We build electric joining presses and rent them to factories, where they run hard, get knocked about and change hands often.
We need an industrial AC servo motor to turn the press screw through a belt.

1. Volume is 1,200 motors a year. This is a middle-priced product: cost counts, but a press standing idle costs us more.
2. It must give 3 N m continuously at 4,000 rpm and 9 N m in short pressing strokes, both ways, in halls of up to 40 °C.
3. It runs from our amplifiers: 400 V mains, 560 V DC link, resolver feedback at 7 V and 10 kHz, and an input for winding temperature sensors. The press has its own brake.
4. It bolts to our standard face: 90 mm square, IEC 60072 FF100, pilot 80 j6 and 3 mm high, four M6 screws on a 100 mm circle.
5. Our pulley needs a plain shaft end, 14 k6 and 28 mm long, its tip 32 mm ahead of the mounting face, with an M5 centre thread to DIN 332 D.
6. The belt pulls with 500 N at the middle of the shaft end, with up to 100 N along the shaft. The bearings must last 7,500 hours at full speed under both.
7. Our cables need two angled M23 receptacles, one for power and one for signals. The fitter must be able to turn each by hand from the shaft end round to the rear.
8. There is room for 260 mm behind the mounting face and 90 mm above the shaft's axis, whichever way the receptacles point, without the cable plugs.
9. It must weigh no more than 5.5 kg, as one fitter holds it while starting the screws.
10. Protection is IP54. Presses are stored at down to -20 °C.
11. Our workshop must be able to change and re-zero the resolver with the motor on the press and its receptacles untouched.

**Design reasoning**

**What the press asks of the motor**

At 4,000 rpm (419 rad/s), 3 N m is 1.26 kW. The 9 N m peak sizes the magnetics and joints; the continuous 3 N m sizes the cooling.

The belt pulls 32.5 mm ahead of the front bearing's centre, and the bearings stand 174.5 mm apart. The front bearing therefore carries 500 × 207 / 174.5 = 593 N and the rear one 93 N.

**Choices that set the layout**

| Question | Taken | Weighed | Why it loses |
|---|---|---|---|
| Magnets | neodymium, 116 mm stack | ferrite | about a third of the remanence asks for some 350 mm of stack; there is room for 260 |
| Case | extruded tube between turned ends | one piece milled from 90 mm square bar | 205 mm of bar weighs 4.5 kg, for about 1 kg of case |
| Case material | aluminium | steel | the tube alone gains about 1 kg and takes the motor past 5.5 kg |
| Holding the case together | four long tie rods | screws in the tube's ends | away from the flat the wall is 2.5 mm at the end seats, too thin for an M3 thread |
| Fixed bearing | front | rear | the pulley would shift about 0.12 mm as the case warms, and axial load would pass through the tie rods |
| Receptacle seat | flat in the extruded profile | a terminal box 12 mm high on a round tube | the heads would stand 91.7 mm above the axis, and one more joint needs sealing |

From the mounting face rearward come a 10 mm front plate, a 10 mm collar, the housing to 205 mm and the cap to 221.5 mm. The body is 77 mm round. The receptacle flat is 57 mm wide, which leaves the M6 mounting screws free behind the collar.

**Torque from a 40 mm bore**

The stator has 18 slots and the rotor six poles. Each phase has three coils of 45 turns, 135 in all. I take 1.6 mWb a pole when warm, an estimate to be tested; it means 0.66 T on average in the gap.

- Voltage: 4.44 × 200 Hz × 135 × 0.96 × 1.6 mWb = 184 V a phase, or 319 V between lines. The 560 V link can give 560/√2 = 396 V.
- Current: 3 × 184 V / 419 = 1.3 N m per ampere gives 2.3 A at 3 N m and 6.9 A at 9 N m. With losses I allow 2.4 and 7.2 A.
- Copper loss: 45 m of 0.6 mm wire has 4.0 Ω hot, so 3 × 2.4² × 4.0 = 69 W.

I estimate the winding at 130 °C on its flange. The thermistors trip at 145 °C and the insulation is good for 155 °C.

Straight magnet rows on 18 slots would cog by an estimated 2 N m, too much beside 3 N m. Four rows are therefore staggered by 5° each, over one 20° slot pitch. Two lamination shapes do this, since those of the front rows are turned over.

The magnets are glued and banded with 0.3 mm of glass and epoxy, which leaves 0.4 mm of running gap. At 4,000 rpm a magnet pulls outward with 0.0108 kg × 419² × 0.0172 m = 33 N.

**Keeping the stator tight in a warm aluminium tube**

The stack is ground to 70.10 +0.019/0 and the housing bored to 70 JS7, so it is 0.085 to 0.134 mm tight. At 120 °C aluminium outgrows steel by 70 × 11e-6 × 100 = 0.077 mm. The 0.008 mm left presses with about 0.8 MPa and still holds some 100 N m.

The price comes in the cold. At -20 °C the tightest pair has 0.165 mm, and the wall sees up to 0.165/70 × 69 GPa = 163 MPa. That is close to the 170 MPa proof stress that 6063-T6 may be relied on for, and beside a clocking pin's hole that metal would yield locally. The tube is therefore made of 6082-T6, which is good for 250 MPa but slower to extrude, and it has no such hole at the stack: a jig clocks the stator by a slot in its sheets as it is shrunk in. Without a pin, it falls to the joint's retaining compound to hold the stator once the loosest pair lets go, at 20 + 0.085 / (70 × 11e-6) = 130 °C; this must be tested with 9 N m at the thermistors' 145 °C.

**Shaft and bearings**

The front bearing is a 6203. A retainer clamps its outer ring, and its inner ring sits between a shoulder and a circlip. The rear 6201 slides in its seat under a wave washer of 130 N, and an O-ring stops it creeping.

With 230 N along the shaft, the front bearing's equivalent load is 0.56 × 593 + 1.8 × 230 = 746 N. With a rating of about 9.5 kN, life is (9,500/746)³ = 2,065 million turns, or 8,600 h. The 7,500 h asked for allow 781 N, and so 149 N from the washer, which it reaches 0.15 mm below its working height of 1.6 mm. The length tolerances must be added up against this before release, and a softer washer chosen if they exceed it.

The shaft bends hardest where its 15 mm seal land ends, 24 mm behind the belt's pull, at 500 × 24 / 331 = 36 MPa. The circlip's sharp groove just behind has 500 × 26.5 / 417 = 32 MPa; even four times that for the notch, 127 MPa, is about half the 250 MPa or so that C45 bears in reversed bending.

**Tie rods across a hundred degrees**

The case grows more than the rods, by 17 N a kelvin in each. Tightened to 1,600 N, a rod carries 3,000 N at 100 °C, and would carry 3,725 N at the thermistors' 145 °C, against a proof load of 4,180 N. At -25 °C, after bedding, 690 N is left. Friction at the collar then holds 0.15 × 4 × 690 × 0.037 m = 15 N m, above the 9 N m peak. Beside the coil ends the rods run in epoxy glass tubes.

**Materials and processes at 1,200 a year**

| Piece | Material | Process and what it asks |
|---|---|---|
| Housing | aluminium 6082-T6 | extruded; flat and rod flutes come with the profile, seats are bored |
| Front plate, collar | aluminium 6061-T6 | turned from square bar, then drilled and tapped |
| Rear carrier, cap | aluminium 6061-T6 | turned from round bar |
| Shaft | steel C45 | turned, hardened under the seal, ground |
| Stator and rotor laminations | M400-50A | stamped from strip with bonding varnish; 232 stator and 2 × 116 rotor sheets a motor pay for the dies |
| Tie rod | 23MnB4 | cold headed, thread rolled, hardened to 10.9 |
| Bearing retainer | S355 | laser-cut, zinc plated |
| Balancing plates | brass C360 | turned, non-magnetic |
| Resolver spacer | stainless steel 303 | turned, non-magnetic |
| Connector gaskets | FKM | die-cut |

Bearings, seals, magnets, resolver, receptacles, insulation and screws are bought.

**Water, leads and the resolver**

A lip seal closes the shaft. O-rings of 1 mm cord, squeezed by 22%, close the case joints; gaskets and self-sealing screws close the receptacle holes.

Phase leads of 1 mm² are long enough to be crimped outside the receptacle and then drawn back. The rear carrier's boss runs on under the coil ends and keeps leads off the shaft. The earth lead ends on bare metal of the carrier.

The resolver stator sits under the cap in three clamps, so it can be turned to zero. Its keyed plug leaves the signal receptacle alone.

**Order of assembly and service**

1. Bond, grind, wind and impregnate the stator; drop it into the warm housing from the front, clocked by the jig.
2. Screw on the receptacles and load their contacts while the rear is open. Flats on each head let a straight driver reach two screws at a time.
3. Fit collar and carrier; tighten the tie rods.
4. Build and balance the rotor, join it to the front plate and slide both in.
5. Fit resolver, earth lug and cap; test.

For a resolver change, three cap screws, three clamps and one nut come out. For bearings the motor leaves the press, since the flange screws lie under the mounting face.

**Check against the brief**

| Need | Verdict |
|---|---|
| 1 Price | not costed |
| 2 Torque | to be tested: the calculation reaches both torques, but flux, heat and remaining cogging are estimates, and above 130 °C the stator may hang on its retaining compound alone |
| 3 Amplifier | voltage under load not shown: it is 319 V at no load, of 396 V, but the winding's inductance has yet to be worked out; peak torque at full speed to be tested; resolver and thermistors suit it |
| 4 Mounting face | met: the pilot is finished to j6, +0.012/-0.007; this asks a closer cut of the lathe than +0.012/-0.009, which would fall up to 0.002 mm below j6 |
| 5 Shaft end | met: 14.001 to 14.012 mm |
| 6 Loads and life | 8,600 h by calculation with the washer at 130 N; not shown across the length tolerances; grease life to be tested |
| 7 Receptacles | met: they turn through about 204° and 217° |
| 8 Room | met: 235 mm with a head turned rearward, 81 mm high |
| 9 Mass | to be weighed: the pieces add up to about 4.9 kg |
| 10 IP54, cold | sealing to be tested; cold met by calculation: at -20 °C the housing sees up to 163 MPa, of 250 MPa |
| 11 Resolver change | met |

Two trade-offs remain. The front bearing is the fixed one, so tolerances and heat gather at the tail: the resolver rotor may sit an estimated 0.37 mm off its stator, to be checked against the chosen resolver's limit. And a burnt winding cannot be replaced alone: the impregnated stator has to be driven out of a heated housing.

design.py (build123d, millimetres) builds the pieces and their assembly, and ends with product, the parts list, where each made piece names the folder of its shop programs. Its other words: bodies: what moves as one, the first standing still; joins: how the copies of a body hold; joints: a tree, each at 0 in the pose drawn; flexible: thin and springy; stops: copies that meet at the end of a range; cables: drawn only; order: each copy with the way it comes from, and how far; show: about six seconds of the product at work; stands: false if it is held, hung or bolted down; mounted: what a wall, door or bench holds; part_of: the larger machine; in_place: wound, tied or threaded where it sits; carries: the load of its use; yearly: how many are made in a year; spec: the ratings, loads, sizes and flows of such a product; drives: what moves each axis; tools: tool points with their payload; tolerances: datums, sizes and fits that matter, by piece. Part 1 of 2:

FILE: design.py
"""Brushless AC servo motor: 90 flange, 3 N m at 4000 rpm, resolver, two angled M23 receptacles."""

import math

from build123d import *


# A station is a distance along the shaft, rearward from the mounting face.
# Pieces on the shaft's axis are built with z to the rear and y up; their angles are as seen from the rear.

# Flange, IEC 60072 FF100
FLANGE = 90
FLANGE_CORNER_D = 116
PILOT_D, PILOT_H = 80, 3
PILOT_BAND = (-0.007, 0.012)  # j6
MOUNT_CIRCLE, MOUNT_D = 100, 7
MOUNT_ANGLES = (45, 135, 225, 315)
RELIEF_D, RELIEF_H = 89, 0.2  # the face bears on its corners
PLATE_T, COLLAR_T, COLLAR_CHAMFER = 10, 10, 1.2
SEAM_GAPE = 1.5  # the plate's rear edges fall away at the middle of each side
SCREW_CIRCLE, SCREW_LEAD = 92, 12
SCREW_ANGLES = tuple(a + SCREW_LEAD for a in MOUNT_ANGLES)
SCREW_D, SCREW_PITCH, SCREW_CLEAR_D, SCREW_SINK_D, SCREW_SINK = 4, 0.7, 4.5, 9, 4
SCREW_L = 14
LEAD_IN = 0.5
EDGE_BREAK = 0.3
DRILL_POINT = 0.18  # of the diameter, at 140 degrees
TAP_RUN = 1.5  # drilled hole left under a tap
SMALL_D, SMALL_PITCH, SMALL_CLEAR_D = 3, 0.5, 3.4  # M3 screws
SPIGOT_PLAY = 0.05  # off each spigot's diameter
LENGTH_BAND = 0.05  # either way, on the lengths between the fixed bearing and the resolver

# Front bearing 6203, fixed, behind a lip seal 15 x 24 x 7 whose open side faces outward
SEAL_D, SEAL_OD, SEAL_W, SEAL_AT = 15, 24, 7, -2.7
FRONT_BEARING = (17, 40, 12)
FRONT_BEARING_AT = 8.5
FRONT_BEARING_END = FRONT_BEARING_AT + FRONT_BEARING[2]
CLIP_ROOM_D, CLIP_ROOM_AT = 34, 5
# The retainer clamps the outer ring on its shoulder with about 2000 N, so that it neither creeps nor shifts when the seat warms.
RETAINER_BORE, RETAINER_D, RETAINER_T, RETAINER_DRAW = 35, 57, 2.5, 0.2  # the ring stands proud of its seat by the draw
RETAINER_HOLES_D, RETAINER_ANGLES, RETAINER_TAP_DEPTH = 48, (0, 90, 180, 270), 7
SHAFT_CLIP_GROOVE_D, SHAFT_CLIP_GROOVE_W, SHAFT_CLIP_T = 16.2, 1.1, 1  # DIN 471
PLATE_SPIGOT_D, PLATE_SPIGOT_END = 58, FRONT_BEARING_END - RETAINER_DRAW

# O-rings of 1 mm cord, squeezed by 22%; the cap's lies behind its screws
CORD, RING_DEPTH, RING_W = 1, 0.75, 1.3
PLATE_RING_AT = 12
COLLAR_RING_AT = 22
CARRIER_RINGS_AT = (203, 213.1)
CREEP_RING_AT = 188.4  # in the rear bearing's seat: it keeps the sliding outer ring from turning

# Housing
BODY_D = 77
FLAT_W, FLAT_H = 57, 39.5
FLAT_EDGE_R, FLAT_FOOT_R = 1.5, 3
HOUSING_AT, HOUSING_END = PLATE_T + COLLAR_T, 205
HOUSING_L = HOUSING_END - HOUSING_AT
PROFILE_BORE = 69  # as extruded
SEAT_D, SEAT_L = 72, 6  # both ends
COLLAR_SPIGOT_L = 5.5
DOWEL_D, DOWEL_L, DOWEL_XY, DOWEL_DEPTH = 3, 18, (-23.5, 34), 5.5  # clocks plate, collar and housing
DOWEL_SLIP, DOWEL_PRESS = 0.03, 0.02
PIN_D, PIN_L, PIN_ANGLE = 2, 6, 280  # a pin through the underside clocks the rear carrier
PIN_SLOT_W, PIN_SLOT_R, PIN_ROOM = 2.1, 32.9, 0.3

# Tie rods: socket-headed, class 10.9 (proof load 4180 N), tightened to 1600 N each (1 N m). The case adds 17 N a kelvin:
# 3000 N at 100 C, and 690 N at -25 C after 0.02 of bedding, when friction at the collar still holds 15 N m.
ROD_D, ROD_L, ROD_CIRCLE, ROD_CLEAR_D, ROD_NOTCH_W = 3, 200, 65, 3.4, 3.6
ROD_ANGLES = (40, 140, 220, 320)  # each behind a stator tooth
ROD_HEAD_D, ROD_HEAD_H, ROD_SOCKET, ROD_SOCKET_DEPTH = 6, 3, 2.5, 1.6
ROD_THREAD_L, ROD_TAP_DEPTH = 14, 11
# Beside the coil ends each rod runs in insulating tubes, which also lead it from the carrier to the stack and on to its thread.
TUBE_BORE, TUBE_D, TUBE_SEAT_D, TUBE_SEAT_L, TUBE_END_PLAY = 3.2, 4, 4.05, 1.5, 0.5
FLUTE_D = 4.8  # room for the tubes in the extruded bore

# Stator: 18 slots, 6 poles, insulation class F
STATOR_D, STATOR_BORE = 70, 40
SHRINK = 0.1  # with both seats held to their bands, the housing still grips at rated load
SHEET_T, SHEETS = 0.5, 232
STACK_L = SHEET_T * SHEETS
STACK_AT = 47
STACK_END = STACK_AT + STACK_L
SLOTS, POLES = 18, 6
SLOT_PITCH = 360 / SLOTS
TOOTH_W, SLOT_MOUTH, SLOT_TOP_R, SLOT_CENTRE_R = 3.5, 2, 20.8, 26.2
SLOT_R = SLOT_CENTRE_R * math.sin(math.radians(SLOT_PITCH / 2)) - TOOTH_W / 2
LINER_T, LINER_PLAY, LINER_CUFF, LINER_LEG = 0.25, 0.03, 3, 4.9
WEDGE_T, WEDGE_H, WEDGE_BEND_R = 0.25, 2.9, 0.3  # a U whose legs lap the liner's by 2.8
# A coil has 15.4 mm2 of wire over the enamel; it has 29 mm2 in the slot, and 23 to 32 round its ends, which are pressed to size.
COIL_PLAY, COIL_STRAIGHT, COIL_TIER_AT, COIL_WINDOW, COIL_END_H, COIL_BEND_R = 0.05, 3.15, 7.5, 7.9, 17.5, 5.5  # from the stack
TIERS = {"U": (27.1, 29.5), "V": (24.05, 26.75), "W": (20.6, 23.7)}  # each phase has a tier of the coil ends to itself
PHASES = {"U": 120, "V": 160, "W": 80}  # angle of the coil at the star point
TAPE_T, TAPE_LAP = 0.15, 2.5  # each coil end is wrapped all over, from cuff to cuff, and the wrap laps the cuffs
PHASE_GAP = 2 * TAPE_T + COIL_PLAY
LINK_W, LINK_AT = 1, 11  # the wire from coil to coil
COIL_END = STACK_END + COIL_END_H
STAR_D, STAR_L, STAR_ANGLE = 4, 12, 120
PTC_D, PTC_L, PTC_SINK = 2, 10, 0.5  # a bead is bedded in each phase, under the wrap
PTC_ANGLES = {"U": 15, "V": 52, "W": 88}
POWER_LEAD_D, SIGNAL_LEAD_D = 1.8, 1  # 1 mm2 and 0.14 mm2 in ETFE
LACING_T, LACING_ARC, LACING_ANGLES = 0.25, 5, (300, 180)  # ties the phase leads' spare length to the coil ends

# Rotor
CORE_BORE, CORE_FLAT_R, CORE_RIB_R = 20, 15.5, 18.3
CORE_HOLE_D, CORE_HOLE_R = 3.5, 12.8  # under each pole, for less inertia
KEY_W, KEY_DEPTH, KEY_PLAY = 4, 1.5, 0.1
MAGNET_W, MAGNET_R, MAGNET_ROWS, MAGNET_PLAY = 15.5, 19.3, 4, 0.1
ROW_L, MAGNET_END_PLAY = STACK_L / MAGNET_ROWS, 0.5
MAGNET_L = ROW_L - MAGNET_END_PLAY
# Against cogging the rows are staggered over one slot pitch. The key stands off the poles by one of two angles,
# and the laminations of the two front rows lie the other way up.
ROW_SKEWS = [SLOT_PITCH / MAGNET_ROWS * (row - (MAGNET_ROWS - 1) / 2) for row in range(MAGNET_ROWS)]
INNER_SKEW, OUTER_SKEW = ROW_SKEWS[-2:]
POLE_ANGLES = [30 + k * 360 / POLES for k in range(POLES)]
BAND_T = 0.3  # leaves 0.4 of running gap
BALANCE_D, BALANCE_T = 38, 4  # a 4 hole through a plate takes out 6 g mm; G2.5 allows 8 in all
BALANCE_FIT = 0.06  # brass grows more than the shaft, so the plates sit tighter than the core

# Shaft
END_D, END_L, END_CHAMFER = 14.01, 28, 0.6
END_BAND = (-0.009, 0.002)  # 14 k6
END_SHOULDER_AT = -4
TIP_AT = END_SHOULDER_AT - END_L
CENTRE_D, CENTRE_PITCH, CENTRE_L, CENTRE_DRILL_L = 5, 0.8, 12.5, 17  # DIN 332 D M5
CENTRE_MOUTH_D, CENTRE_BORE_D, CENTRE_BORE_L = 8.1, 5.3, 4
JOURNAL_AT = 6
BEARING_FIT, CORE_FIT, RESOLVER_PLAY = 0.01, 0.03, 0.03  # on the shaft's diameters
FRONT_SHOULDER_D, SHAFT_COLLAR_D, SHAFT_COLLAR_AT = 22, 24, 30
CORE_SEAT_AT, CORE_SEAT_END = STACK_AT - BALANCE_T, STACK_END + BALANCE_T + 1
REAR_SHOULDER_D = 16.5
REAR_BEARING = (12, 32, 10)  # 6201, floating
# The bearings' widths, the front bearing's end play and the warm case all take the rotor's tail forward in the carrier.
TAIL_ALLOWANCE = 0.2  # so it is drawn this far behind its running place
REAR_BEARING_AT = 184 + TAIL_ALLOWANCE
REAR_SEAT_D = REAR_BEARING[1] + 0.02  # the outer ring slides in it
REAR_BEARING_END = REAR_BEARING_AT + REAR_BEARING[2]
TAIL_D, TAIL_KEY_W, TAIL_KEY_DEPTH = 10, 2, 0.9
NUT_D, NUT_PITCH, NUT_RELIEF_D, NUT_RELIEF_W, SHAFT_END = 8, 1, 6.4, 1.6, 215.5

# Resolver, size 15, three-speed variable reluctance
RESOLVER_D, RESOLVER_BORE, RESOLVER_AT, RESOLVER_L = 37, 21, 201, 6
RESOLVER_END = RESOLVER_AT + RESOLVER_L
RESOLVER_ROTOR_AT = RESOLVER_AT + TAIL_ALLOWANCE
RESOLVER_TEETH, RESOLVER_YOKE_R, RESOLVER_COIL_H = 12, 15.8, 2.5
LOBE_R, LOBE_H = 9.3, 0.8
SPACER_D, SPACER_L = 15, RESOLVER_ROTOR_AT - REAR_BEARING_END
CLAMP_R, CLAMP_ANGLES = 21.5, (0, 120, 240)
CLAMP_D, CLAMP_T, CLAMP_HUB_D, CLAMP_HUB_L, CLAMP_DRAW = 9.5, 1.5, 5.8, 1, 0.2  # the hub stays off the floor, so the lip bears
SOCKET_R, SOCKET_ANGLE, SOCKET_H, SOCKET_WALL = 18.6, 76, 5, 0.8  # the resolver's own six-way socket
HARNESS_PLUG, HARNESS_PITCH, HARNESS_PLAY = (3, 10.5, 5.5), 1.5, 0.05  # its plug, which passes through a crescent
KEY_RIB, LATCH = (0.4, 1), (0.35, 3, 1.2)  # on the plug

# Rear carrier
WAVE_WASHER = (25, 31.6, 0.5, 1.6 - TAIL_ALLOWANCE)  # bore, outside, sheet, height; from 2.6 free it gives 130 N at its working height of 1.6
WASHER_SEAT = REAR_BEARING_END + WAVE_WASHER[3]
CARRIER_BOSS_D, CARRIER_BOSS_AT, REAR_SEAT_AT = 40, 184.5, 183
SHROUD_BORE, SHROUD_D, CARRIER_AT = 33, 35, 176  # the boss runs on under the coil ends, 3 clear, and keeps the leads off the shaft
CARRIER_DISC_AT = HOUSING_END - SEAT_L
CARRIER_PIN_AT = CARRIER_DISC_AT + 1.5
CARRIER_FLOOR = RESOLVER_END - CLAMP_HUB_L - CLAMP_DRAW
CARRIER_RIM_D, CARRIER_END = 58, 215.5
CARRIER_WEB_D, CARRIER_WEB_END, COIL_ROOM_D = 25, 197.5, 34
CRESCENT_R, CRESCENT_W, CRESCENT_ARC = 25, 7, 40
CRESCENT_ANGLES = (56, 146)  # where they begin: one for the resolver's leads, one for the earth lead
EARTH_R, EARTH_ANGLE = 25, 218

# Rear cap
CAP_END, CAP_EDGE_R = 221.5, 1
CAP_WALL, CAP_FLOOR_T = (BODY_D - SEAT_D) / 2, 2
CAP_SCREW_AT, CAP_SCREW_ANGLES = 211, (30, 150, 270)
CAP_SINK_D = 6.8
CAP_SCREW_L, CAP_TAP_DEPTH, CAP_DRILL_DEPTH = 6, 4.4, 5.2  # blind, so that no water passes

# Receptacles, M23 x 1: built on the underside of the base, with the mouth toward -y
PLUG_AT, PLUG_SPACING = 191, 28.5
PLUG_SWIVEL = {"power": 6, "signal": 8}
SWIVEL_RANGE = {"power": [-3.7, 200], "signal": [-214, 3.4]}  # from there until a head meets the other
PLUG_HOLE_D = 14  # through the housing
GUARD_BORE, GUARD_L, GUARD_SLANT = 12.4, 10, 24  # a sleeve in that hole, cut to stand 1 proud of the housing's bore
GUARD_PILOT, GUARD_PLAY = 3, 0.2  # it stands above the flat top, and centres gasket and base
BASE_W, BASE_T, BASE_CORNER_R, BASE_PITCH = 25.5, 2.5, 2.7, 20
BASE_HOLES = [(x * BASE_PITCH / 2, y * BASE_PITCH / 2) for x in (-1, 1) for y in (-1, 1)]
BASE_SCREW_L, BASE_TAP_DEPTH = 6, 4.5  # the inner holes run through the wall, so the screws are self-sealing
BASE_COLLAR_D, BASE_H = 22.5, 10
GASKET_T, GASKET_SQUEEZE = 0.5, 0.1
SWIVEL_D, SWIVEL_L = 19, 6
ELBOW_ROOM_BACK = 5  # the leads' room reaches this far behind the swivel
PLUG_FIT = 0.03
ELBOW_NECK_D, ELBOW_WAY_D, ELBOW_AXIS_H, ELBOW_FRONT = 22, 16, 27, 24
MOUTH_AT, THREAD_D, NOSE_D, NOSE_L, THREAD_L = 42.5, 23, 21.6, 5, 9
SLEEVE_BORE, SLEEVE_TAIL_D, SLEEVE_TAIL_L = 20, 22, 8
INSERT_FACE, INSERT_BACK = {"power": 24, "signal": 30}, 17
POWER_PIN_D, POWER_PIN_TIP = 2, 41
POWER_WAYS = [(0, 0)] + [(5.8, 212 + 72 * k) for k in range(5)]  # radius, angle; the two for a brake stay empty
POWER_USED = {"PE": 0, "W": 1, "U": 2, "V": 3}
SIGNAL_PIN_D, SIGNAL_PIN_TIP = 1, 37
SIGNAL_WAYS = [(6.2, 10 + 40 * k) for k in range(9)] + [(2.4, 10 + 120 * k) for k in range(3)]
SIGNAL_USED = {"R1": 4, "R2": 3, "S1": 11, "S3": 2, "S2": 9, "S4": 0, "PTC1": 6, "PTC2": 7}
POWER_HEAD_D, POWER_HEAD_TOP, POWER_BAND_D, POWER_BAND_L = 25, 11.8, 26.5, 7
POWER_WAIST_D, POWER_WAIST_L = 22, 5
SIGNAL_HEAD_D, SIGNAL_HEAD_TOP, SIGNAL_HEAD_CHAMFER = 26, 13.8, 1.2
ROOF_W, ROOF_FROM = 10, 25  # the flat on each head, and the angle at which its slopes leave the round
TAIL_FLAT_R = 11.1  # two flats on each head's tail pass 3 from the screws' axes: a screw and its straight driver go by
TAIL_BLEND = 0.8
LID_SEAM_H, LID_SEAM_W, LID_SEAM_D = 23, 0.4, 23  # round the power head
LID_SCREW_D, LID_SCREW_BACK, LID_SCREW_SOCKET = 4.5, 9.5, 2  # in the signal head
CATCH_WINDOW, CATCH_AT = (3, 1.5, 0.8), 20  # in the signal head

AXIS_H = FLANGE / 2
FLAT_Z = AXIS_H + FLAT_H
PLUG_Z = FLAT_Z + GASKET_T - GASKET_SQUEEZE
PLUG_X = {"power": PLUG_SPACING / 2, "signal": -PLUG_SPACING / 2}
UP = (Align.CENTER, Align.CENTER, Align.MIN)
DOWN = (Align.CENTER, Align.CENTER, Align.MAX)


def polar(radius, angle):
    return radius * math.cos(math.radians(angle)), radius * math.sin(math.radians(angle))


def on_circle(diameter, angles):
    return [polar(diameter / 2, a) for a in angles]


def half_section(*outlines):
    """The face between (diameter, z) points, to be revolved about z."""
    with BuildSketch(Plane.XZ) as section:
        Polygon(*[(d / 2, z) for outline in outlines for d, z in outline], align=None)
    return section.sketch


def groove(mouth_d, floor_d, z, width):
    return half_section([(mouth_d, z), (floor_d, z), (floor_d, z + width), (mouth_d, z + width)])


def blind_hole(diameter, depth, thread=None):
    """A drilled hole from z = 0 down, with the drill's point; thread: (diameter, depth) of a tap in it."""
    mouth = [(thread[0], 0), (thread[0], -thread[1]), (diameter, -thread[1])] if thread else [(diameter, 0)]
    with BuildPart(mode=Mode.PRIVATE) as hole:
        revolve(half_section([(0, 0), *mouth, (diameter, -depth), (0, -depth - DRILL_POINT * diameter)]), Axis.Z)
    return hole.part


def radial(angle, radius, z):
    """A plane at that radius whose normal points away from the axis."""
    return Plane((*polar(radius, angle), z), x_dir=(0, 0, 1), z_dir=(*polar(1, angle), 0))


def pin_slot():
    """Open to the outside: in the carrier for the pin in the housing's wall, in the stator for the jig that clocks it."""
    with BuildSketch() as slot:
        SlotCenterPoint(polar(BODY_D / 2, PIN_ANGLE), polar(PIN_SLOT_R, PIN_ANGLE), PIN_SLOT_W)
    return slot.sketch


def flange_outline():
    with BuildSketch() as outline:
        Rectangle(FLANGE, FLANGE)
        Circle(FLANGE_CORNER_D / 2, mode=Mode.INTERSECT)
        with Locations(*on_circle(MOUNT_CIRCLE, MOUNT_ANGLES)):
            Circle(MOUNT_D / 2, mode=Mode.SUBTRACT)
    return outline.sketch


# ---------------------------------------------------------------- case: z is the station

SIDE_HALF = math.sqrt(FLANGE_CORNER_D**2 - FLANGE**2) / 2
GAPE_R = (SIDE_HALF**2 + SEAM_GAPE**2) / (2 * SEAM_GAPE)  # the arc that the gape follows from corner to corner
PLATE_SPIGOT = PLATE_SPIGOT_D - SPIGOT_PLAY
SPIGOT_D = SEAT_D - SPIGOT_PLAY
COLLAR_END = HOUSING_AT + COLLAR_SPIGOT_L
DOWEL_HOLE_D = DOWEL_D + DOWEL_SLIP
PIN_HOLE_D = PIN_D - DOWEL_PRESS
CARRIER_SLOT_END = CARRIER_PIN_AT + PIN_D / 2 + PIN_ROOM

# Turned outlines as (diameter, station), each from the free end inward
PLATE_FRONT = [(PILOT_D - 2 * LEAD_IN, -PILOT_H), (PILOT_D, LEAD_IN - PILOT_H), (PILOT_D, 0), (FLANGE_CORNER_D, 0), (FLANGE_CORNER_D, PLATE_T)]
PLATE_REAR = [(PLATE_SPIGOT - 2 * LEAD_IN, PLATE_SPIGOT_END), (PLATE_SPIGOT, PLATE_SPIGOT_END - LEAD_IN), (PLATE_SPIGOT, PLATE_T)]
PLATE_BORE = [(FRONT_BEARING[1] + 2 * LEAD_IN, PLATE_SPIGOT_END), (FRONT_BEARING[1], PLATE_SPIGOT_END - LEAD_IN), (FRONT_BEARING[1], FRONT_BEARING_AT),
              (CLIP_ROOM_D, FRONT_BEARING_AT), (CLIP_ROOM_D, CLIP_ROOM_AT), (SEAL_OD, CLIP_ROOM_AT)]
PLATE_MOUTH = [(SEAL_OD + 2 * EDGE_BREAK, -PILOT_H), (SEAL_OD, EDGE_BREAK - PILOT_H)]
COLLAR_REAR = [(SPIGOT_D - 2 * LEAD_IN, COLLAR_END), (SPIGOT_D, COLLAR_END - LEAD_IN), (SPIGOT_D, HOUSING_AT),
               (FLANGE_CORNER_D - 2 * COLLAR_CHAMFER, HOUSING_AT), (FLANGE_CORNER_D, HOUSING_AT - COLLAR_CHAMFER)]
COLLAR_MOUTH = [(PLATE_SPIGOT_D + 2 * LEAD_IN, PLATE_T), (PLATE_SPIGOT_D, PLATE_T + LEAD_IN)]
HOUSING_FRONT = [(SEAT_D + 2 * LEAD_IN, HOUSING_AT), (SEAT_D, HOUSING_AT + LEAD_IN), (SEAT_D, HOUSING_AT + SEAT_L),
                 (STATOR_D + 2 * LEAD_IN, HOUSING_AT + SEAT_L), (STATOR_D, HOUSING_AT + SEAT_L + LEAD_IN), (STATOR_D, STACK_END)]
HOUSING_REAR = [(SEAT_D + 2 * LEAD_IN, HOUSING_END), (SEAT_D, HOUSING_END - LEAD_IN), (SEAT_D, CARRIER_DISC_AT)]
CARRIER_FRONT = [(SHROUD_D - 2 * EDGE_BREAK, CARRIER_AT), (SHROUD_D, CARRIER_AT + EDGE_BREAK), (SHROUD_D, CARRIER_BOSS_AT - (CARRIER_BOSS_D - SHROUD_D) / 2),
                 (CARRIER_BOSS_D, CARRIER_BOSS_AT), (CARRIER_BOSS_D, CARRIER_DISC_AT),
                 (SPIGOT_D - 2 * EDGE_BREAK, CARRIER_DISC_AT), (SPIGOT_D, CARRIER_DISC_AT + EDGE_BREAK)]
CARRIER_REAR = [(SPIGOT_D - 2 * EDGE_BREAK, CARRIER_END), (SPIGOT_D, CARRIER_END - EDGE_BREAK)]
CARRIER_SEAT = [(SHROUD_BORE + 2 * EDGE_BREAK, CARRIER_AT), (SHROUD_BORE, CARRIER_AT + EDGE_BREAK), (SHROUD_BORE, REAR_SEAT_AT - LEAD_IN),
                (REAR_SEAT_D, REAR_SEAT_AT + LEAD_IN), (REAR_SEAT_D, WASHER_SEAT), (CARRIER_WEB_D, WASHER_SEAT)]
CARRIER_ROOM = [(CARRIER_RIM_D, CARRIER_END), (CARRIER_RIM_D, CARRIER_FLOOR), (RESOLVER_D + 2 * EDGE_BREAK, CARRIER_FLOOR), (RESOLVER_D, CARRIER_FLOOR - EDGE_BREAK),
                (RESOLVER_D, RESOLVER_AT), (COIL_ROOM_D, RESOLVER_AT), (COIL_ROOM_D, CARRIER_WEB_END), (CARRIER_WEB_D, CARRIER_WEB_END)]
CAP_OUTSIDE = [(BODY_D - 2 * EDGE_BREAK, HOUSING_END), (BODY_D, HOUSING_END + EDGE_BREAK), (BODY_D, CAP_END)]
CAP_INSIDE = [(SEAT_D + 2 * LEAD_IN, HOUSING_END), (SEAT_D, HOUSING_END + LEAD_IN), (SEAT_D, CAP_END - CAP_FLOOR_T)]


def make_front_plate():
    with BuildPart() as plate:
        revolve(half_section(PLATE_FRONT, PLATE_REAR[::-1], PLATE_BORE, PLATE_MOUTH[::-1]), Axis.Z)
        revolve(groove(PLATE_SPIGOT, PLATE_SPIGOT - 2 * RING_DEPTH, PLATE_RING_AT, RING_W), Axis.Z, mode=Mode.SUBTRACT)
        revolve(groove(PILOT_D, RELIEF_D, 0, RELIEF_H), Axis.Z, mode=Mode.SUBTRACT)
        extrude(flange_outline(), amount=PLATE_SPIGOT_END, both=True, mode=Mode.INTERSECT)
        chamfer(plate.faces().filter_by(Plane.XY).group_by(Axis.Z)[1][0].outer_wire().edges(), EDGE_BREAK)
        with Locations((0, 0, PLATE_T)):
            with PolarLocations(FLANGE / 2 - SEAM_GAPE + GAPE_R, 4):
                Cone(GAPE_R - 2 * SEAM_GAPE, GAPE_R, 2 * SEAM_GAPE, align=DOWN, mode=Mode.SUBTRACT)
        with Locations(*on_circle(SCREW_CIRCLE, SCREW_ANGLES)):
            Cylinder(SCREW_CLEAR_D / 2, PLATE_T, align=UP, mode=Mode.SUBTRACT)
            Cylinder(SCREW_SINK_D / 2, SCREW_SINK, align=UP, mode=Mode.SUBTRACT)
        for circle, angles, diameter in ((MOUNT_CIRCLE, MOUNT_ANGLES, MOUNT_D), (SCREW_CIRCLE, SCREW_ANGLES, SCREW_SINK_D)):
            with Locations(*on_circle(circle, angles)):
                Cone(diameter / 2 + EDGE_BREAK, 0, diameter / 2 + EDGE_BREAK, align=UP, mode=Mode.SUBTRACT)
        with Locations((*DOWEL_XY, PLATE_T)):
            add(blind_hole(DOWEL_HOLE_D, DOWEL_DEPTH), mode=Mode.SUBTRACT)
        with Locations(*[(x, y, PLATE_SPIGOT_END) for x, y in on_circle(RETAINER_HOLES_D, RETAINER_ANGLES)]):
            add(blind_hole(SMALL_D - SMALL_PITCH, RETAINER_TAP_DEPTH + TAP_RUN, (SMALL_D, RETAINER_TAP_DEPTH)), mode=Mode.SUBTRACT)
    return plate.part


def make_retainer():
    with BuildPart() as retainer:
        with BuildSketch():
            Circle(RETAINER_D / 2)
            Circle(RETAINER_BORE / 2, mode=Mode.SUBTRACT)
            with Locations(*on_circle(RETAINER_HOLES_D, RETAINER_ANGLES)):
                Circle(SMALL_CLEAR_D / 2, mode=Mode.SUBTRACT)
        extrude(amount=RETAINER_T)
    return retainer.part


def make_collar():
    with BuildPart() as collar:
        revolve(half_section(COLLAR_REAR, [(FLANGE_CORNER_D, PLATE_T)], COLLAR_MOUTH, [(PLATE_SPIGOT_D, COLLAR_END)]), Axis.Z)
        revolve(groove(SPIGOT_D, SPIGOT_D - 2 * RING_DEPTH, COLLAR_RING_AT, RING_W), Axis.Z, mode=Mode.SUBTRACT)
        extrude(flange_outline(), amount=COLLAR_END, mode=Mode.INTERSECT)
        with Locations(*on_circle(SCREW_CIRCLE, SCREW_ANGLES)):
            Cylinder(SCREW_D / 2, COLLAR_END, align=UP, mode=Mode.SUBTRACT)
        with Locations(DOWEL_XY):
            Cylinder((DOWEL_D - DOWEL_PRESS) / 2, COLLAR_END, align=UP, mode=Mode.SUBTRACT)
        with Locations(*[(x, y, COLLAR_END) for x, y in on_circle(ROD_CIRCLE, ROD_ANGLES)]):
            add(blind_hole(ROD_D - SMALL_PITCH, ROD_TAP_DEPTH + TAP_RUN, (ROD_D, ROD_TAP_DEPTH)), mode=Mode.SUBTRACT)
            Cylinder(TUBE_SEAT_D / 2, TUBE_SEAT_L, align=DOWN, mode=Mode.SUBTRACT)
    return collar.part


def housing_profile():
    with BuildSketch() as profile:
        Circle(BODY_D / 2)
        Rectangle(FLAT_W, FLAT_H, align=(Align.CENTER, Align.MIN))
        fillet(profile.vertices().group_by(Axis.Y)[-1], FLAT_EDGE_R)
        fillet([v for v in profile.vertices() if 1 < v.Y < FLAT_H - 2 * FLAT_EDGE_R], FLAT_FOOT_R)
        Circle(PROFILE_BORE / 2, mode=Mode.SUBTRACT)
        with Locations(*on_circle(ROD_CIRCLE, ROD_ANGLES)):
            Circle(FLUTE_D / 2, mode=Mode.SUBTRACT)
    return profile.sketch


def make_housing():
    with BuildPart() as housing:
        extrude(Plane.XY.offset(HOUSING_AT) * housing_profile(), amount=HOUSING_L)
        revolve(half_section([(0, HOUSING_AT)], HOUSING_FRONT, [(0, STACK_END)]), Axis.Z, mode=Mode.SUBTRACT)
        revolve(half_section([(0, HOUSING_END)], HOUSING_REAR, [(0, CARRIER_DISC_AT)]), Axis.Z, mode=Mode.SUBTRACT)
        with Locations(*[Plane((x, FLAT_H, PLUG_AT), x_dir=(1, 0, 0), z_dir=(0, 1, 0)) for x in PLUG_X.values()]):
            Cylinder(PLUG_HOLE_D / 2, FLAT_H / 2, align=DOWN, mode=Mode.SUBTRACT)
            Cone(PLUG_HOLE_D / 2, PLUG_HOLE_D / 2 + LEAD_IN, LEAD_IN, align=DOWN, mode=Mode.SUBTRACT)
            with Locations(*BASE_HOLES):
                add(blind_hole(SMALL_D - SMALL_PITCH, BASE_TAP_DEPTH + TAP_RUN, (SMALL_D, BASE_TAP_DEPTH)), mode=Mode.SUBTRACT)
        with Locations(Plane((*DOWEL_XY, HOUSING_AT), z_dir=(0, 0, -1))):
            add(blind_hole(DOWEL_HOLE_D, DOWEL_DEPTH), mode=Mode.SUBTRACT)
        with Locations(radial(PIN_ANGLE, BODY_D / 2, CARRIER_PIN_AT)):
            Cylinder(PIN_HOLE_D / 2, PIN_L, align=DOWN, mode=Mode.SUBTRACT)
    return housing.part


def make_carrier():
    with BuildPart() as carrier:
        revolve(half_section(CARRIER_FRONT, CARRIER_REAR[::-1], CARRIER_ROOM, CARRIER_SEAT[::-1]), Axis.Z)
        for z in CARRIER_RINGS_AT:
            revolve(groove(SPIGOT_D, SPIGOT_D - 2 * RING_DEPTH, z, RING_W), Axis.Z, mode=Mode.SUBTRACT)
        revolve(groove(REAR_SEAT_D, REAR_SEAT_D + 2 * RING_DEPTH, CREEP_RING_AT, RING_W), Axis.Z, mode=Mode.SUBTRACT)
        with BuildSketch(Plane.XY.offset(CARRIER_DISC_AT)):
            with BuildLine(mode=Mode.PRIVATE):
                crescent = CenterArc((0, 0), CRESCENT_R, 0, CRESCENT_ARC)
            for start in CRESCENT_ANGLES:
                SlotArc(crescent, CRESCENT_W, rotation=start)
            with Locations(*on_circle(ROD_CIRCLE, ROD_ANGLES)):
                Circle(ROD_CLEAR_D / 2)
            with Locations(*on_circle(2 * CLAMP_R, CLAMP_ANGLES), polar(EARTH_R, EARTH_ANGLE)):
                Circle(SMALL_D / 2)
        extrude(amount=CARRIER_END - CARRIER_DISC_AT, mode=Mode.SUBTRACT)
        with Locations(*[(x, y, CARRIER_DISC_AT) for x, y in on_circle(ROD_CIRCLE, ROD_ANGLES)]):
            Cylinder(TUBE_SEAT_D / 2, TUBE_SEAT_L, align=UP, mode=Mode.SUBTRACT)
        extrude(Plane.XY.offset(CARRIER_DISC_AT) * pin_slot(), amount=CARRIER_SLOT_END - CARRIER_DISC_AT, mode=Mode.SUBTRACT)
        with Locations(*[radial(a, SPIGOT_D / 2, CAP_SCREW_AT) for a in CAP_SCREW_ANGLES]):
            add(blind_hole(SMALL_D - SMALL_PITCH, CAP_DRILL_DEPTH, (SMALL_D, CAP_TAP_DEPTH)), mode=Mode.SUBTRACT)
    return carrier.part


def make_cap():
    with BuildPart() as cap:
        revolve(half_section(CAP_OUTSIDE, [(0, CAP_END), (0, CAP_END - CAP_FLOOR_T)], CAP_INSIDE[::-1]), Axis.Z)
        fillet(cap.edges().filter_by(GeomType.CIRCLE).sort_by(Axis.Z)[-1], CAP_EDGE_R)
        with Locations(*[radial(a, BODY_D / 2, CAP_SCREW_AT) for a in CAP_SCREW_ANGLES]):
            CounterSinkHole(SMALL_CLEAR_D / 2, CAP_SINK_D / 2, 2 * CAP_WALL, 90)
    return cap.part


def make_tie_rod():
    """z = 0 is the underside of the head."""
    with BuildPart() as rod:
        Cylinder(ROD_D / 2, ROD_L, align=DOWN)
        Cylinder(ROD_HEAD_D / 2, ROD_HEAD_H, align=UP)
        rims = rod.edges().filter_by(GeomType.CIRCLE).sort_by(Axis.Z)
        chamfer([rims[0], rims[-1]], EDGE_BREAK)
        with BuildSketch(Plane.XY.offset(ROD_HEAD_H)):
            RegularPolygon(ROD_SOCKET / 2, 6, major_radius=False)
        extrude(amount=-ROD_SOCKET_DEPTH, mode=Mode.SUBTRACT)
    return rod.part


def make_rod_tube(start, end):
    return make_ring(TUBE_BORE, TUBE_D, end - start, 0.1)


def make_gasket():
    with BuildPart() as gasket:
        with BuildSketch():
            RectangleRounded(BASE_W, BASE_W, BASE_CORNER_R)
            Circle((PLUG_HOLE_D + GUARD_PLAY) / 2, mode=Mode.SUBTRACT)
            with Locations(*BASE_HOLES):
                Circle(SMALL_CLEAR_D / 2, mode=Mode.SUBTRACT)
        extrude(amount=GASKET_T)
    return gasket.part


def make_lead_guard():
    """z = 0 is the flat top; it is longest toward +x."""
    with BuildPart() as guard:
        with BuildSketch(Plane.XY.offset(GUARD_PILOT)):
            Circle(PLUG_HOLE_D / 2)
            Circle(GUARD_BORE / 2, mode=Mode.SUBTRACT)
        extrude(amount=-2 * GUARD_L)
        split(bisect_by=Plane.XY.offset(-GUARD_L).rotated((0, GUARD_SLANT, 0)))
    return guard.part


# ---------------------------------------------------------------- stator: z = 0 is the stack's front face

def slot_shape(inset, top):
    """A slot along +x between parallel teeth: round at the bottom, cut off at x = top."""
    r, lean = SLOT_R - inset, math.radians(SLOT_PITCH / 2)
    x, y = SLOT_CENTRE_R - r * math.sin(lean), r * math.cos(lean)
    half = y - (x - top) * math.tan(lean)
    with BuildSketch() as slot:
        with BuildLine():
            Polyline((x, y), (top, half), (top, -half), (x, -y))
            ThreePointArc((x, -y), (SLOT_CENTRE_R + r, 0), (x, y))
        make_face()
    return slot.sketch


def stator_sheet():
    with BuildSketch() as sheet:
        Circle((STATOR_D + SHRINK) / 2)
        Circle(STATOR_BORE / 2, mode=Mode.SUBTRACT)
        with PolarLocations(0, SLOTS, SLOT_PITCH / 2):
            add(slot_shape(0, SLOT_TOP_R), mode=Mode.SUBTRACT)
        with PolarLocations(STATOR_BORE / 2, SLOTS, SLOT_PITCH / 2):
            Rectangle(SLOT_MOUTH, SLOT_MOUTH, mode=Mode.SUBTRACT)
        for angle in ROD_ANGLES:
            SlotCenterPoint(polar(STATOR_D / 2, angle), polar(ROD_CIRCLE / 2, angle), ROD_NOTCH_W, mode=Mode.SUBTRACT)
        add(pin_slot(), mode=Mode.SUBTRACT)
    return sheet.sketch


def make_stator_lamination():
    with BuildPart() as lamination:
        extrude(stator_sheet(), amount=SHEET_T)
    return lamination.part


def make_slot_liner():
    """The lining machine cuts and creases it from the roll as it pushes it into the slot."""
    outer, lean = SLOT_R - LINER_PLAY, SLOT_PITCH / 2
    with BuildPart() as liner:
        with BuildSketch(Plane.XY.offset(-LINER_CUFF)):
            with Locations((SLOT_CENTRE_R, 0)):
                Circle(outer)
                Circle(outer - LINER_T, mode=Mode.SUBTRACT)
                Polygon((0, 0), polar(2 * outer, 90 + lean), (-2 * outer, 0), polar(2 * outer, 270 - lean), align=None, mode=Mode.SUBTRACT)
                for side in (1, -1):
                    with Locations(Rot(0, 0, side * lean) * Pos(-LINER_LEG / 2, side * (outer - LINER_T / 2))):
                        Rectangle(LINER_LEG, LINER_T)
        extrude(amount=STACK_L + 2 * LINER_CUFF)
    return liner.part


def make_slot_wedge():
    """A U that closes the slot, with its legs inside the liner's."""
    inset = LINER_PLAY + LINER_T
    with BuildPart() as wedge:
        with BuildSketch(Plane.XY.offset(-LINER_CUFF)) as section:
            add(slot_shape(inset, SLOT_TOP_R))
            fillet(section.vertices().group_by(Axis.X)[0], WEDGE_BEND_R + WEDGE_T)
            add(slot_shape(inset + WEDGE_T, SLOT_TOP_R + WEDGE_T), mode=Mode.SUBTRACT)
            fillet(section.vertices().filter_by_position(Axis.X, SLOT_TOP_R + WEDGE_T - 0.01, SLOT_TOP_R + WEDGE_T + 0.01), WEDGE_BEND_R)
            split(bisect_by=Plane.YZ.offset(SLOT_TOP_R + WEDGE_H), keep=Keep.BOTTOM)
        extrude(amount=STACK_L + 2 * LINER_CUFF)
    return wedge.part


COILS, COIL_SPAN = POLES // 2, 360 / POLES
BUNDLE_INSET, BUNDLE_TOP = LINER_PLAY + LINER_T + COIL_PLAY, SLOT_TOP_R + WEDGE_T + 2 * COIL_PLAY


def coil_sides():
    return PolarLocations(0, 2, -COIL_SPAN / 2, COIL_SPAN, endpoint=True)


def tier_middle(phase):
    return sum(TIERS[phase]) / 2


def tier_shape(phase, arc, grow):
    """A piece of a phase's tier about +x, which keeps half the gap between phases at either end."""
    inner, outer, margin = TIERS[phase][0] - grow, TIERS[phase][1] + grow, PHASE_GAP / 2 - grow
    (x0, y0), (x1, y1) = (polar(r, arc / 2 - math.degrees(math.asin(margin / r))) for r in (inner, outer))
    with BuildSketch() as tier:
        with BuildLine():
            Line((x1, y1), (x0, y0))
            ThreePointArc((x0, y0), (inner, 0), (x0, -y0))
            Line((x0, -y0), (x1, -y1))
            ThreePointArc((x1, -y1), (outer, 0), (x1, y1))
        make_face()
    return tier.sketch


def coil_end(phase, foot, grow=0):
    """Over the stack's face at z = 0: both sides spread from the foot's section into their tier, and arch over two slots."""
    riser = Plane.XY.offset(COIL_TIER_AT) * tier_shape(phase, SLOT_PITCH, grow)
    with BuildPart(mode=Mode.PRIVATE) as side:
        loft([Plane.XY.offset(COIL_STRAIGHT) * foot, riser], ruled=True)
        extrude(riser, amount=COIL_WINDOW - grow - COIL_TIER_AT, dir=(0, 0, 1))
    with BuildPart(mode=Mode.PRIVATE) as end:
        extrude(Plane.XY.offset(COIL_WINDOW - grow) * tier_shape(phase, COIL_SPAN + SLOT_PITCH, grow), amount=COIL_END_H - COIL_WINDOW + 2 * grow, dir=(0, 0, 1))
        fillet(end.edges().filter_by(GeomType.LINE).group_by(Axis.Z)[-1], COIL_BEND_R + grow)
        with coil_sides():
            add(side.part)
    return end.part


def coil_link(phase, grow=0):
    """The wire from coil to coil, over the stack's face at z = 0."""
    with BuildPart(mode=Mode.PRIVATE) as link:
        with BuildSketch(Plane.XZ):
            with Locations((tier_middle(phase), LINK_AT)):
                Rectangle(LINK_W + 2 * grow, LINK_W + 2 * grow)
        revolve(axis=Axis.Z, revolution_arc=360 - 360 / COILS)
    return link.part


def sensor_bed(phase, grow=0):
    """The room of a phase's thermistor, over the stack's face at z = 0."""
    with BuildPart(mode=Mode.PRIVATE) as bed:
        with Locations(Rot(0, 0, PTC_ANGLES[phase] - PHASES[phase]) * Pos(tier_middle(phase), 0, COIL_END_H + PTC_D / 2 - PTC_SINK)):
            Cylinder(PTC_D / 2 + grow, PTC_L, rotation=(90, 0, 0))
    return bed.part


def make_winding(phase):
    """One phase: three coils in series, each over three slots, the first about +x. Their turns are drawn as one bundle"""
    end = coil_end(phase, slot_shape(BUNDLE_INSET, BUNDLE_TOP))
    with BuildPart() as coil:
        with BuildSketch(Plane.XY.offset(-COIL_STRAIGHT)):
            with coil_sides():
                add(slot_shape(BUNDLE_INSET + WEDGE_T, BUNDLE_TOP))
                add(slot_shape(BUNDLE_INSET, SLOT_TOP_R + WEDGE_H + COIL_PLAY))
        extrude(amount=STACK_L + 2 * COIL_STRAIGHT)
        with Locations(Rot(180, 0, 0), Pos(0, 0, STACK_L)):
            add(end)
    with BuildPart() as winding:
        with PolarLocations(0, COILS):
            add(coil.part)
        with Locations((0, 0, STACK_L)):
            add(coil_link(phase))
            add(sensor_bed(phase), mode=Mode.SUBTRACT)
    return winding.part


def make_coil_tape(phase):
    """The wrap of one coil end, over the stack's face at z = 0. Its half-lapped turns are drawn as one skin"""
    cuff = slot_shape(LINER_PLAY - TAPE_T, SLOT_TOP_R - TAPE_T)
    with BuildPart() as tape:
        add(coil_end(phase, cuff, TAPE_T))
        add(coil_end(phase, slot_shape(BUNDLE_INSET, BUNDLE_TOP)), mode=Mode.SUBTRACT)
        with BuildSketch(Plane.XY.offset(LINER_CUFF - TAPE_LAP)):
            with coil_sides():
                add(cuff)
                add(slot_shape(LINER_PLAY, SLOT_TOP_R), mode=Mode.SUBTRACT)
        extrude(amount=COIL_STRAIGHT - LINER_CUFF + TAPE_LAP)
    return tape.part


def make_rear_tape(phase):
    """At the rear one wrap runs over a phase's three coil ends, the wire between them and its thermistor."""
    wrap, copper = make_coil_tape(phase), coil_end(phase, slot_shape(BUNDLE_INSET, BUNDLE_TOP))
    with BuildPart() as bridges:
        add([coil_link(phase, TAPE_T), sensor_bed(phase, TAPE_T)])
        with PolarLocations(0, COILS):
            add(copper, mode=Mode.SUBTRACT)
    with BuildPart() as tape:
        with PolarLocations(0, COILS):
            add(wrap)
        add(bridges.part)
        add([coil_link(phase), sensor_bed(phase)], mode=Mode.SUBTRACT)
    return tape.part


def make_lacing():
    """A turn of lacing cord about +x, round the two inner tiers and the phase leads on their tips; z = 0 is the stack's face."""
    inner, outer, top = TIERS["W"][0] - TAPE_T, TIERS["V"][1] + TAPE_T, COIL_END_H + TAPE_T + POWER_LEAD_D
    with BuildPart() as lacing:
        with BuildSketch(Plane.XZ.rotated((0, 0, -LACING_ARC / 2))):
            with Locations(((inner + outer) / 2, (top + LINER_CUFF) / 2)):
                RectangleRounded(outer - inner + 2 * LACING_T, top - LINER_CUFF + 2 * LACING_T, 2 * LACING_T)
                RectangleRounded(outer - inner, top - LINER_CUFF, LACING_T, mode=Mode.SUBTRACT)
        revolve(axis=Axis.Z, revolution_arc=LACING_ARC)
    return lacing.part


def make_bead(diameter, length):
    """A sleeved crimp or sensor, lying along y."""
    with BuildPart() as bead:
        Cylinder(diameter / 2, length, rotation=(90, 0, 0))
        fillet(bead.edges().filter_by(GeomType.CIRCLE), 0.4)
    return bead.part


# ---------------------------------------------------------------- rotor

TAIL_AT = REAR_BEARING_END - LEAD_IN
THREAD_AT = RESOLVER_END - NUT_RELIEF_W
KEYWAY_AT, TAIL_KEYWAY_AT = STACK_AT - KEY_W / 2, RESOLVER_AT - TAIL_KEY_W / 2
TAIL_CENTRE_D = 4.25  # centre hole for turning and grinding


def step_up(low, high, z):
    """A shoulder that faces the front, with its lead-in."""
    return [(low, z), (high - 2 * EDGE_BREAK, z), (high, z + EDGE_BREAK)]


def step_down(high, low, z):
    return [(high, z - EDGE_BREAK), (high - 2 * EDGE_BREAK, z), (low, z)]


# Ground diameters; the core and the bearings are pressed on
FRONT_JOURNAL, CORE_SEAT, REAR_JOURNAL, TAIL = FRONT_BEARING[0] + BEARING_FIT, CORE_BORE + CORE_FIT, REAR_BEARING[0] + BEARING_FIT, TAIL_D - RESOLVER_PLAY
BALANCE_BORE = CORE_SEAT - BALANCE_FIT
SHAFT_FRONT = [(END_D - 2 * END_CHAMFER, TIP_AT), (END_D, TIP_AT + END_CHAMFER), *step_up(END_D, SEAL_D, END_SHOULDER_AT), *step_up(SEAL_D, FRONT_JOURNAL, JOURNAL_AT),
               *step_up(FRONT_JOURNAL, FRONT_SHOULDER_D, FRONT_BEARING_END), *step_up(FRONT_SHOULDER_D, SHAFT_COLLAR_D, SHAFT_COLLAR_AT)]
SHAFT_REAR = [*step_down(SHAFT_COLLAR_D, CORE_SEAT, CORE_SEAT_AT), *step_down(CORE_SEAT, REAR_SHOULDER_D, CORE_SEAT_END), *step_down(REAR_SHOULDER_D, REAR_JOURNAL, REAR_BEARING_AT),
              *step_down(REAR_JOURNAL, TAIL, TAIL_AT), *step_down(TAIL, NUT_D, THREAD_AT), (NUT_D, SHAFT_END - END_CHAMFER), (NUT_D - 2 * END_CHAMFER, SHAFT_END)]
SHAFT_GROOVE_AT = FRONT_BEARING_AT - SHAFT_CLIP_GROOVE_W

KEYWAYS = [(KEY_W, CORE_BORE / 2 - KEY_DEPTH, KEYWAY_AT, CORE_SEAT_END), (TAIL_KEY_W, TAIL_D / 2 - TAIL_KEY_DEPTH, TAIL_KEYWAY_AT, THREAD_AT)]  # width, floor, from, open end
CENTRE_CONE = math.tan(math.radians(60)) / 2  # depth for each mm of a centre's diameter


def make_shaft():
    with BuildPart() as shaft:
        revolve(half_section([(0, TIP_AT)], SHAFT_FRONT, SHAFT_REAR, [(TAIL_CENTRE_D, SHAFT_END), (0, SHAFT_END - TAIL_CENTRE_D * CENTRE_CONE)]), Axis.Z)
        revolve(groove(FRONT_JOURNAL, SHAFT_CLIP_GROOVE_D, SHAFT_GROOVE_AT, SHAFT_CLIP_GROOVE_W), Axis.Z, mode=Mode.SUBTRACT)
        revolve(groove(NUT_D, NUT_RELIEF_D, THREAD_AT, NUT_RELIEF_W), Axis.Z, mode=Mode.SUBTRACT)
        with Locations(Plane((0, 0, TIP_AT), z_dir=(0, 0, -1))):
            add(blind_hole(CENTRE_D - CENTRE_PITCH, CENTRE_DRILL_L, (CENTRE_D, CENTRE_L)), mode=Mode.SUBTRACT)
            add(blind_hole(CENTRE_BORE_D, CENTRE_BORE_L), mode=Mode.SUBTRACT)
            Cone(0, CENTRE_MOUTH_D / 2, CENTRE_MOUTH_D * CENTRE_CONE, align=DOWN, mode=Mode.SUBTRACT)
        for width, floor, start, end in KEYWAYS:
            with BuildSketch(Plane((0, floor, 0), x_dir=(0, 0, 1), z_dir=(0, 1, 0))):
                with Locations(((start + end + width / 2) / 2, 0)):
                    SlotOverall(end + width / 2 - start, width)
            extrude(amount=width, mode=Mode.SUBTRACT)
    return shaft.part


def core_holes(skew):
    return on_circle(2 * CORE_HOLE_R, [a + skew for a in POLE_ANGLES])


def rotor_sheet(skew):
    with BuildSketch() as sheet:
        Circle(CORE_RIB_R)
        with PolarLocations(CORE_FLAT_R, POLES, POLE_ANGLES[0] + skew):
            Rectangle(MAGNET_W, MAGNET_W + 2 * MAGNET_PLAY, align=(Align.MIN, Align.CENTER), mode=Mode.SUBTRACT)
        with Locations(*core_holes(skew)):
            Circle(CORE_HOLE_D / 2, mode=Mode.SUBTRACT)
        Circle(CORE_BORE / 2, mode=Mode.SUBTRACT)
        with Locations((0, CORE_BORE / 2 - KEY_DEPTH + 2 * KEY_PLAY)):
            Rectangle(KEY_W - KEY_PLAY, KEY_DEPTH, align=(Align.CENTER, Align.MIN))
    return sheet.sketch


def make_rotor_lamination(skew):
    with BuildPart() as lamination:
        extrude(rotor_sheet(skew), amount=SHEET_T)
    return lamination.part


def make_magnet():
    with BuildPart() as magnet:
        with BuildSketch():
            Circle(MAGNET_R)
            with Locations((CORE_FLAT_R, 0)):
                Rectangle(MAGNET_W, MAGNET_W, align=(Align.MIN, Align.CENTER), mode=Mode.INTERSECT)
        extrude(amount=MAGNET_L)
    return magnet.part


def make_ring(bore, outside, length, edge=0):
    with BuildPart() as ring:
        Cylinder(outside / 2, length, align=UP)
        Cylinder(bore / 2, length, align=UP, mode=Mode.SUBTRACT)
        if edge:
            chamfer(ring.edges().filter_by(GeomType.CIRCLE), edge)
    return ring.part


def make_balancing_plate():
    return make_ring(BALANCE_BORE, BALANCE_D, BALANCE_T, EDGE_BREAK)


def make_spacer():
    return make_ring(TAIL_D, SPACER_D, SPACER_L, EDGE_BREAK)


# ---------------------------------------------------------------- resolver

def make_resolver_rotor():
    with BuildPart() as rotor:
        with BuildSketch():
            with BuildLine():
                Spline(*[polar(LOBE_R + LOBE_H * math.cos(math.radians(3 * (a - 90))), a) for a in range(0, 360, 15)], periodic=True)
            make_face()
            Circle(TAIL_D / 2, mode=Mode.SUBTRACT)
            with Locations((0, TAIL_D / 2 - TAIL_KEY_DEPTH + KEY_PLAY)):
                Rectangle(TAIL_KEY_W - KEY_PLAY / 2, TAIL_KEY_DEPTH, align=(Align.CENTER, Align.MIN))
        extrude(amount=RESOLVER_L)
    return rotor.part


RESOLVER_TOOTH_W, RESOLVER_COIL_W, RESOLVER_COIL_R = 2.4, 5.4, (12, 15.4)


def make_resolver_stator():
    with BuildPart() as stator:
        with BuildSketch():
            Circle((RESOLVER_D - RESOLVER_PLAY) / 2)
            Circle(RESOLVER_YOKE_R, mode=Mode.SUBTRACT)
            with PolarLocations(RESOLVER_BORE / 2, RESOLVER_TEETH):
                Rectangle(RESOLVER_YOKE_R - RESOLVER_BORE / 2 + 1, RESOLVER_TOOTH_W, align=(Align.MIN, Align.CENTER))
                Rectangle(2, 4)
            Circle(RESOLVER_BORE / 2, mode=Mode.SUBTRACT)
        extrude(amount=RESOLVER_L)
        chamfer(stator.edges().filter_by(GeomType.CIRCLE).group_by(SortBy.RADIUS)[-1].sort_by(Axis.Z)[0], EDGE_BREAK)
    return stator.part


def make_resolver_coils():
    with BuildPart() as coil:
        with BuildSketch(Plane.YZ.offset(RESOLVER_COIL_R[0])):
            with Locations((0, RESOLVER_L / 2)):
                RectangleRounded(RESOLVER_COIL_W, RESOLVER_L + 2 * RESOLVER_COIL_H, 2)
                Rectangle(RESOLVER_TOOTH_W, RESOLVER_L, mode=Mode.SUBTRACT)
        extrude(amount=RESOLVER_COIL_R[1] - RESOLVER_COIL_R[0])
    with BuildPart() as coils:
        with PolarLocations(0, RESOLVER_TEETH):
            add(coil.part)
        with Locations((0, 0, RESOLVER_L + 1)):  # the wires from tooth to tooth
            add(make_ring(2 * RESOLVER_COIL_R[1] - 2, 2 * RESOLVER_COIL_R[1] + 1, 1))
    return coils.part


PLUG_SEAT = SOCKET_H - 3.5  # the plug's nose above the resolver
LATCH_AT = 1  # from that nose


def plug_outline(play=0):
    """A rib off the middle keys it."""
    with BuildSketch() as outline:
        Rectangle(HARNESS_PLUG[0] + 2 * play, HARNESS_PLUG[1] + 2 * play)
        with Locations((-HARNESS_PLUG[0] / 2, 2 * HARNESS_PITCH)):
            Rectangle(2 * (KEY_RIB[0] + play), KEY_RIB[1] + 2 * play)
    return outline.sketch


def make_resolver_socket():
    """z = 0 is the resolver's rear face. Its pins are left out"""
    with BuildPart() as socket:
        Box(HARNESS_PLUG[0] + 2 * SOCKET_WALL, HARNESS_PLUG[1] + 2 * SOCKET_WALL, SOCKET_H, align=UP)
        extrude(Plane.XY.offset(PLUG_SEAT) * plug_outline(HARNESS_PLAY), amount=SOCKET_H, mode=Mode.SUBTRACT)
        with Locations((HARNESS_PLUG[0] / 2, 0, PLUG_SEAT + LATCH_AT - HARNESS_PLAY)):  # window for the latch
            Box(4 * SOCKET_WALL, LATCH[1] + 2 * HARNESS_PLAY, LATCH[2] + 2 * HARNESS_PLAY, align=UP, mode=Mode.SUBTRACT)
    return socket.part


def make_resolver_plug():
    face = HARNESS_PLUG[0] / 2
    with BuildPart() as plug:
        extrude(plug_outline(), amount=HARNESS_PLUG[2])
        chamfer(plug.faces().sort_by(Axis.Z)[0].edges(), EDGE_BREAK / 2)
        with BuildSketch(Plane.XZ):
            Polygon((face, LATCH_AT), (face + LATCH[0], LATCH_AT + LATCH[2]), (face, LATCH_AT + LATCH[2]), align=None)
        extrude(amount=LATCH[1] / 2, both=True)
    return plug.part


def make_resolver_clamp():
    """z = 0 is the underside of the lip."""
    with BuildPart() as clamp:
        revolve(half_section([(SMALL_CLEAR_D, -CLAMP_HUB_L), (CLAMP_HUB_D, -CLAMP_HUB_L), (CLAMP_HUB_D, 0), (CLAMP_D, 0), (CLAMP_D, CLAMP_T), (SMALL_CLEAR_D, CLAMP_T)]), Axis.Z)
    return clamp.part


# ---------------------------------------------------------------- receptacles

def barrel_plane(ahead):
    """Across the barrel, that far ahead of the swivel; its normal points out of the mouth."""
    return Plane((0, -ahead, ELBOW_AXIS_H), x_dir=(1, 0, 0), z_dir=(0, -1, 0))


def make_plug_base():
    with BuildPart() as base:
        with BuildSketch():
            RectangleRounded(BASE_W, BASE_W, BASE_CORNER_R)
            with Locations(*BASE_HOLES):
                Circle(SMALL_CLEAR_D / 2, mode=Mode.SUBTRACT)
        extrude(amount=BASE_T)
        revolve(half_section([(0, BASE_T), (BASE_COLLAR_D, BASE_T), (BASE_COLLAR_D, BASE_H - LEAD_IN), (BASE_COLLAR_D - 2 * LEAD_IN, BASE_H), (0, BASE_H)]), Axis.Z)
        Cylinder((PLUG_HOLE_D + GUARD_PLAY) / 2, BASE_H, align=UP, mode=Mode.SUBTRACT)
        with Locations((0, 0, BASE_H)):
            Cylinder(SWIVEL_D / 2, SWIVEL_L, align=DOWN, mode=Mode.SUBTRACT)
    return base.part


def make_elbow(head):
    """The neck, the swivel spigot and the way for the leads, added to a head."""
    with BuildPart() as elbow:
        add(head)
        with Locations((0, 0, BASE_H)):
            Cylinder(ELBOW_NECK_D / 2, ELBOW_AXIS_H - BASE_H, align=UP)
            Cylinder((SWIVEL_D + PLUG_FIT) / 2, SWIVEL_L - LEAD_IN, align=DOWN)
        Cylinder(ELBOW_WAY_D / 2, ELBOW_AXIS_H, align=UP, mode=Mode.SUBTRACT)
        with Locations(barrel_plane(-ELBOW_ROOM_BACK)):
            Cylinder(SLEEVE_BORE / 2 - 1, MOUTH_AT, align=UP, mode=Mode.SUBTRACT)
        with Locations(barrel_plane(ELBOW_FRONT - SLEEVE_TAIL_L)):
            Cylinder((SLEEVE_TAIL_D - PLUG_FIT) / 2, MOUTH_AT, align=UP, mode=Mode.SUBTRACT)
    return elbow.part


def head_plan(width):
    """Seen from above, a head is round behind the swivel, with a flat toward each of two screws."""
    with BuildSketch() as plan:
        SlotCenterPoint((0, -MOUTH_AT), (0, 0), width)
        with PolarLocations(TAIL_FLAT_R, 2, 45, 180):
            Rectangle(width / 4, 0.7 * width, align=(Align.MIN, Align.CENTER), mode=Mode.SUBTRACT)
    return plan.sketch


def head_blank(width, top):
    """The plan at its full height, with a blend round the top."""
    with BuildPart(mode=Mode.PRIVATE) as blank:
        extrude(head_plan(width + 0.2), amount=ELBOW_AXIS_H + top + 0.1)
        fillet(blank.faces().sort_by(Axis.Z)[-1].edges(), TAIL_BLEND)
    return blank.part


def head_section(diameter, top, blend):
    """Round below, with a flat roof between two slopes."""
    right, left = polar(diameter / 2, ROOF_FROM), polar(diameter / 2, 180 - ROOF_FROM)
    with BuildSketch() as section:
        with BuildLine():
            Polyline(right, (ROOF_W / 2, top), (-ROOF_W / 2, top), left)
            ThreePointArc(left, (0, -diameter / 2), right)
        make_face()
        fillet(section.vertices(), blend)
    return section.sketch
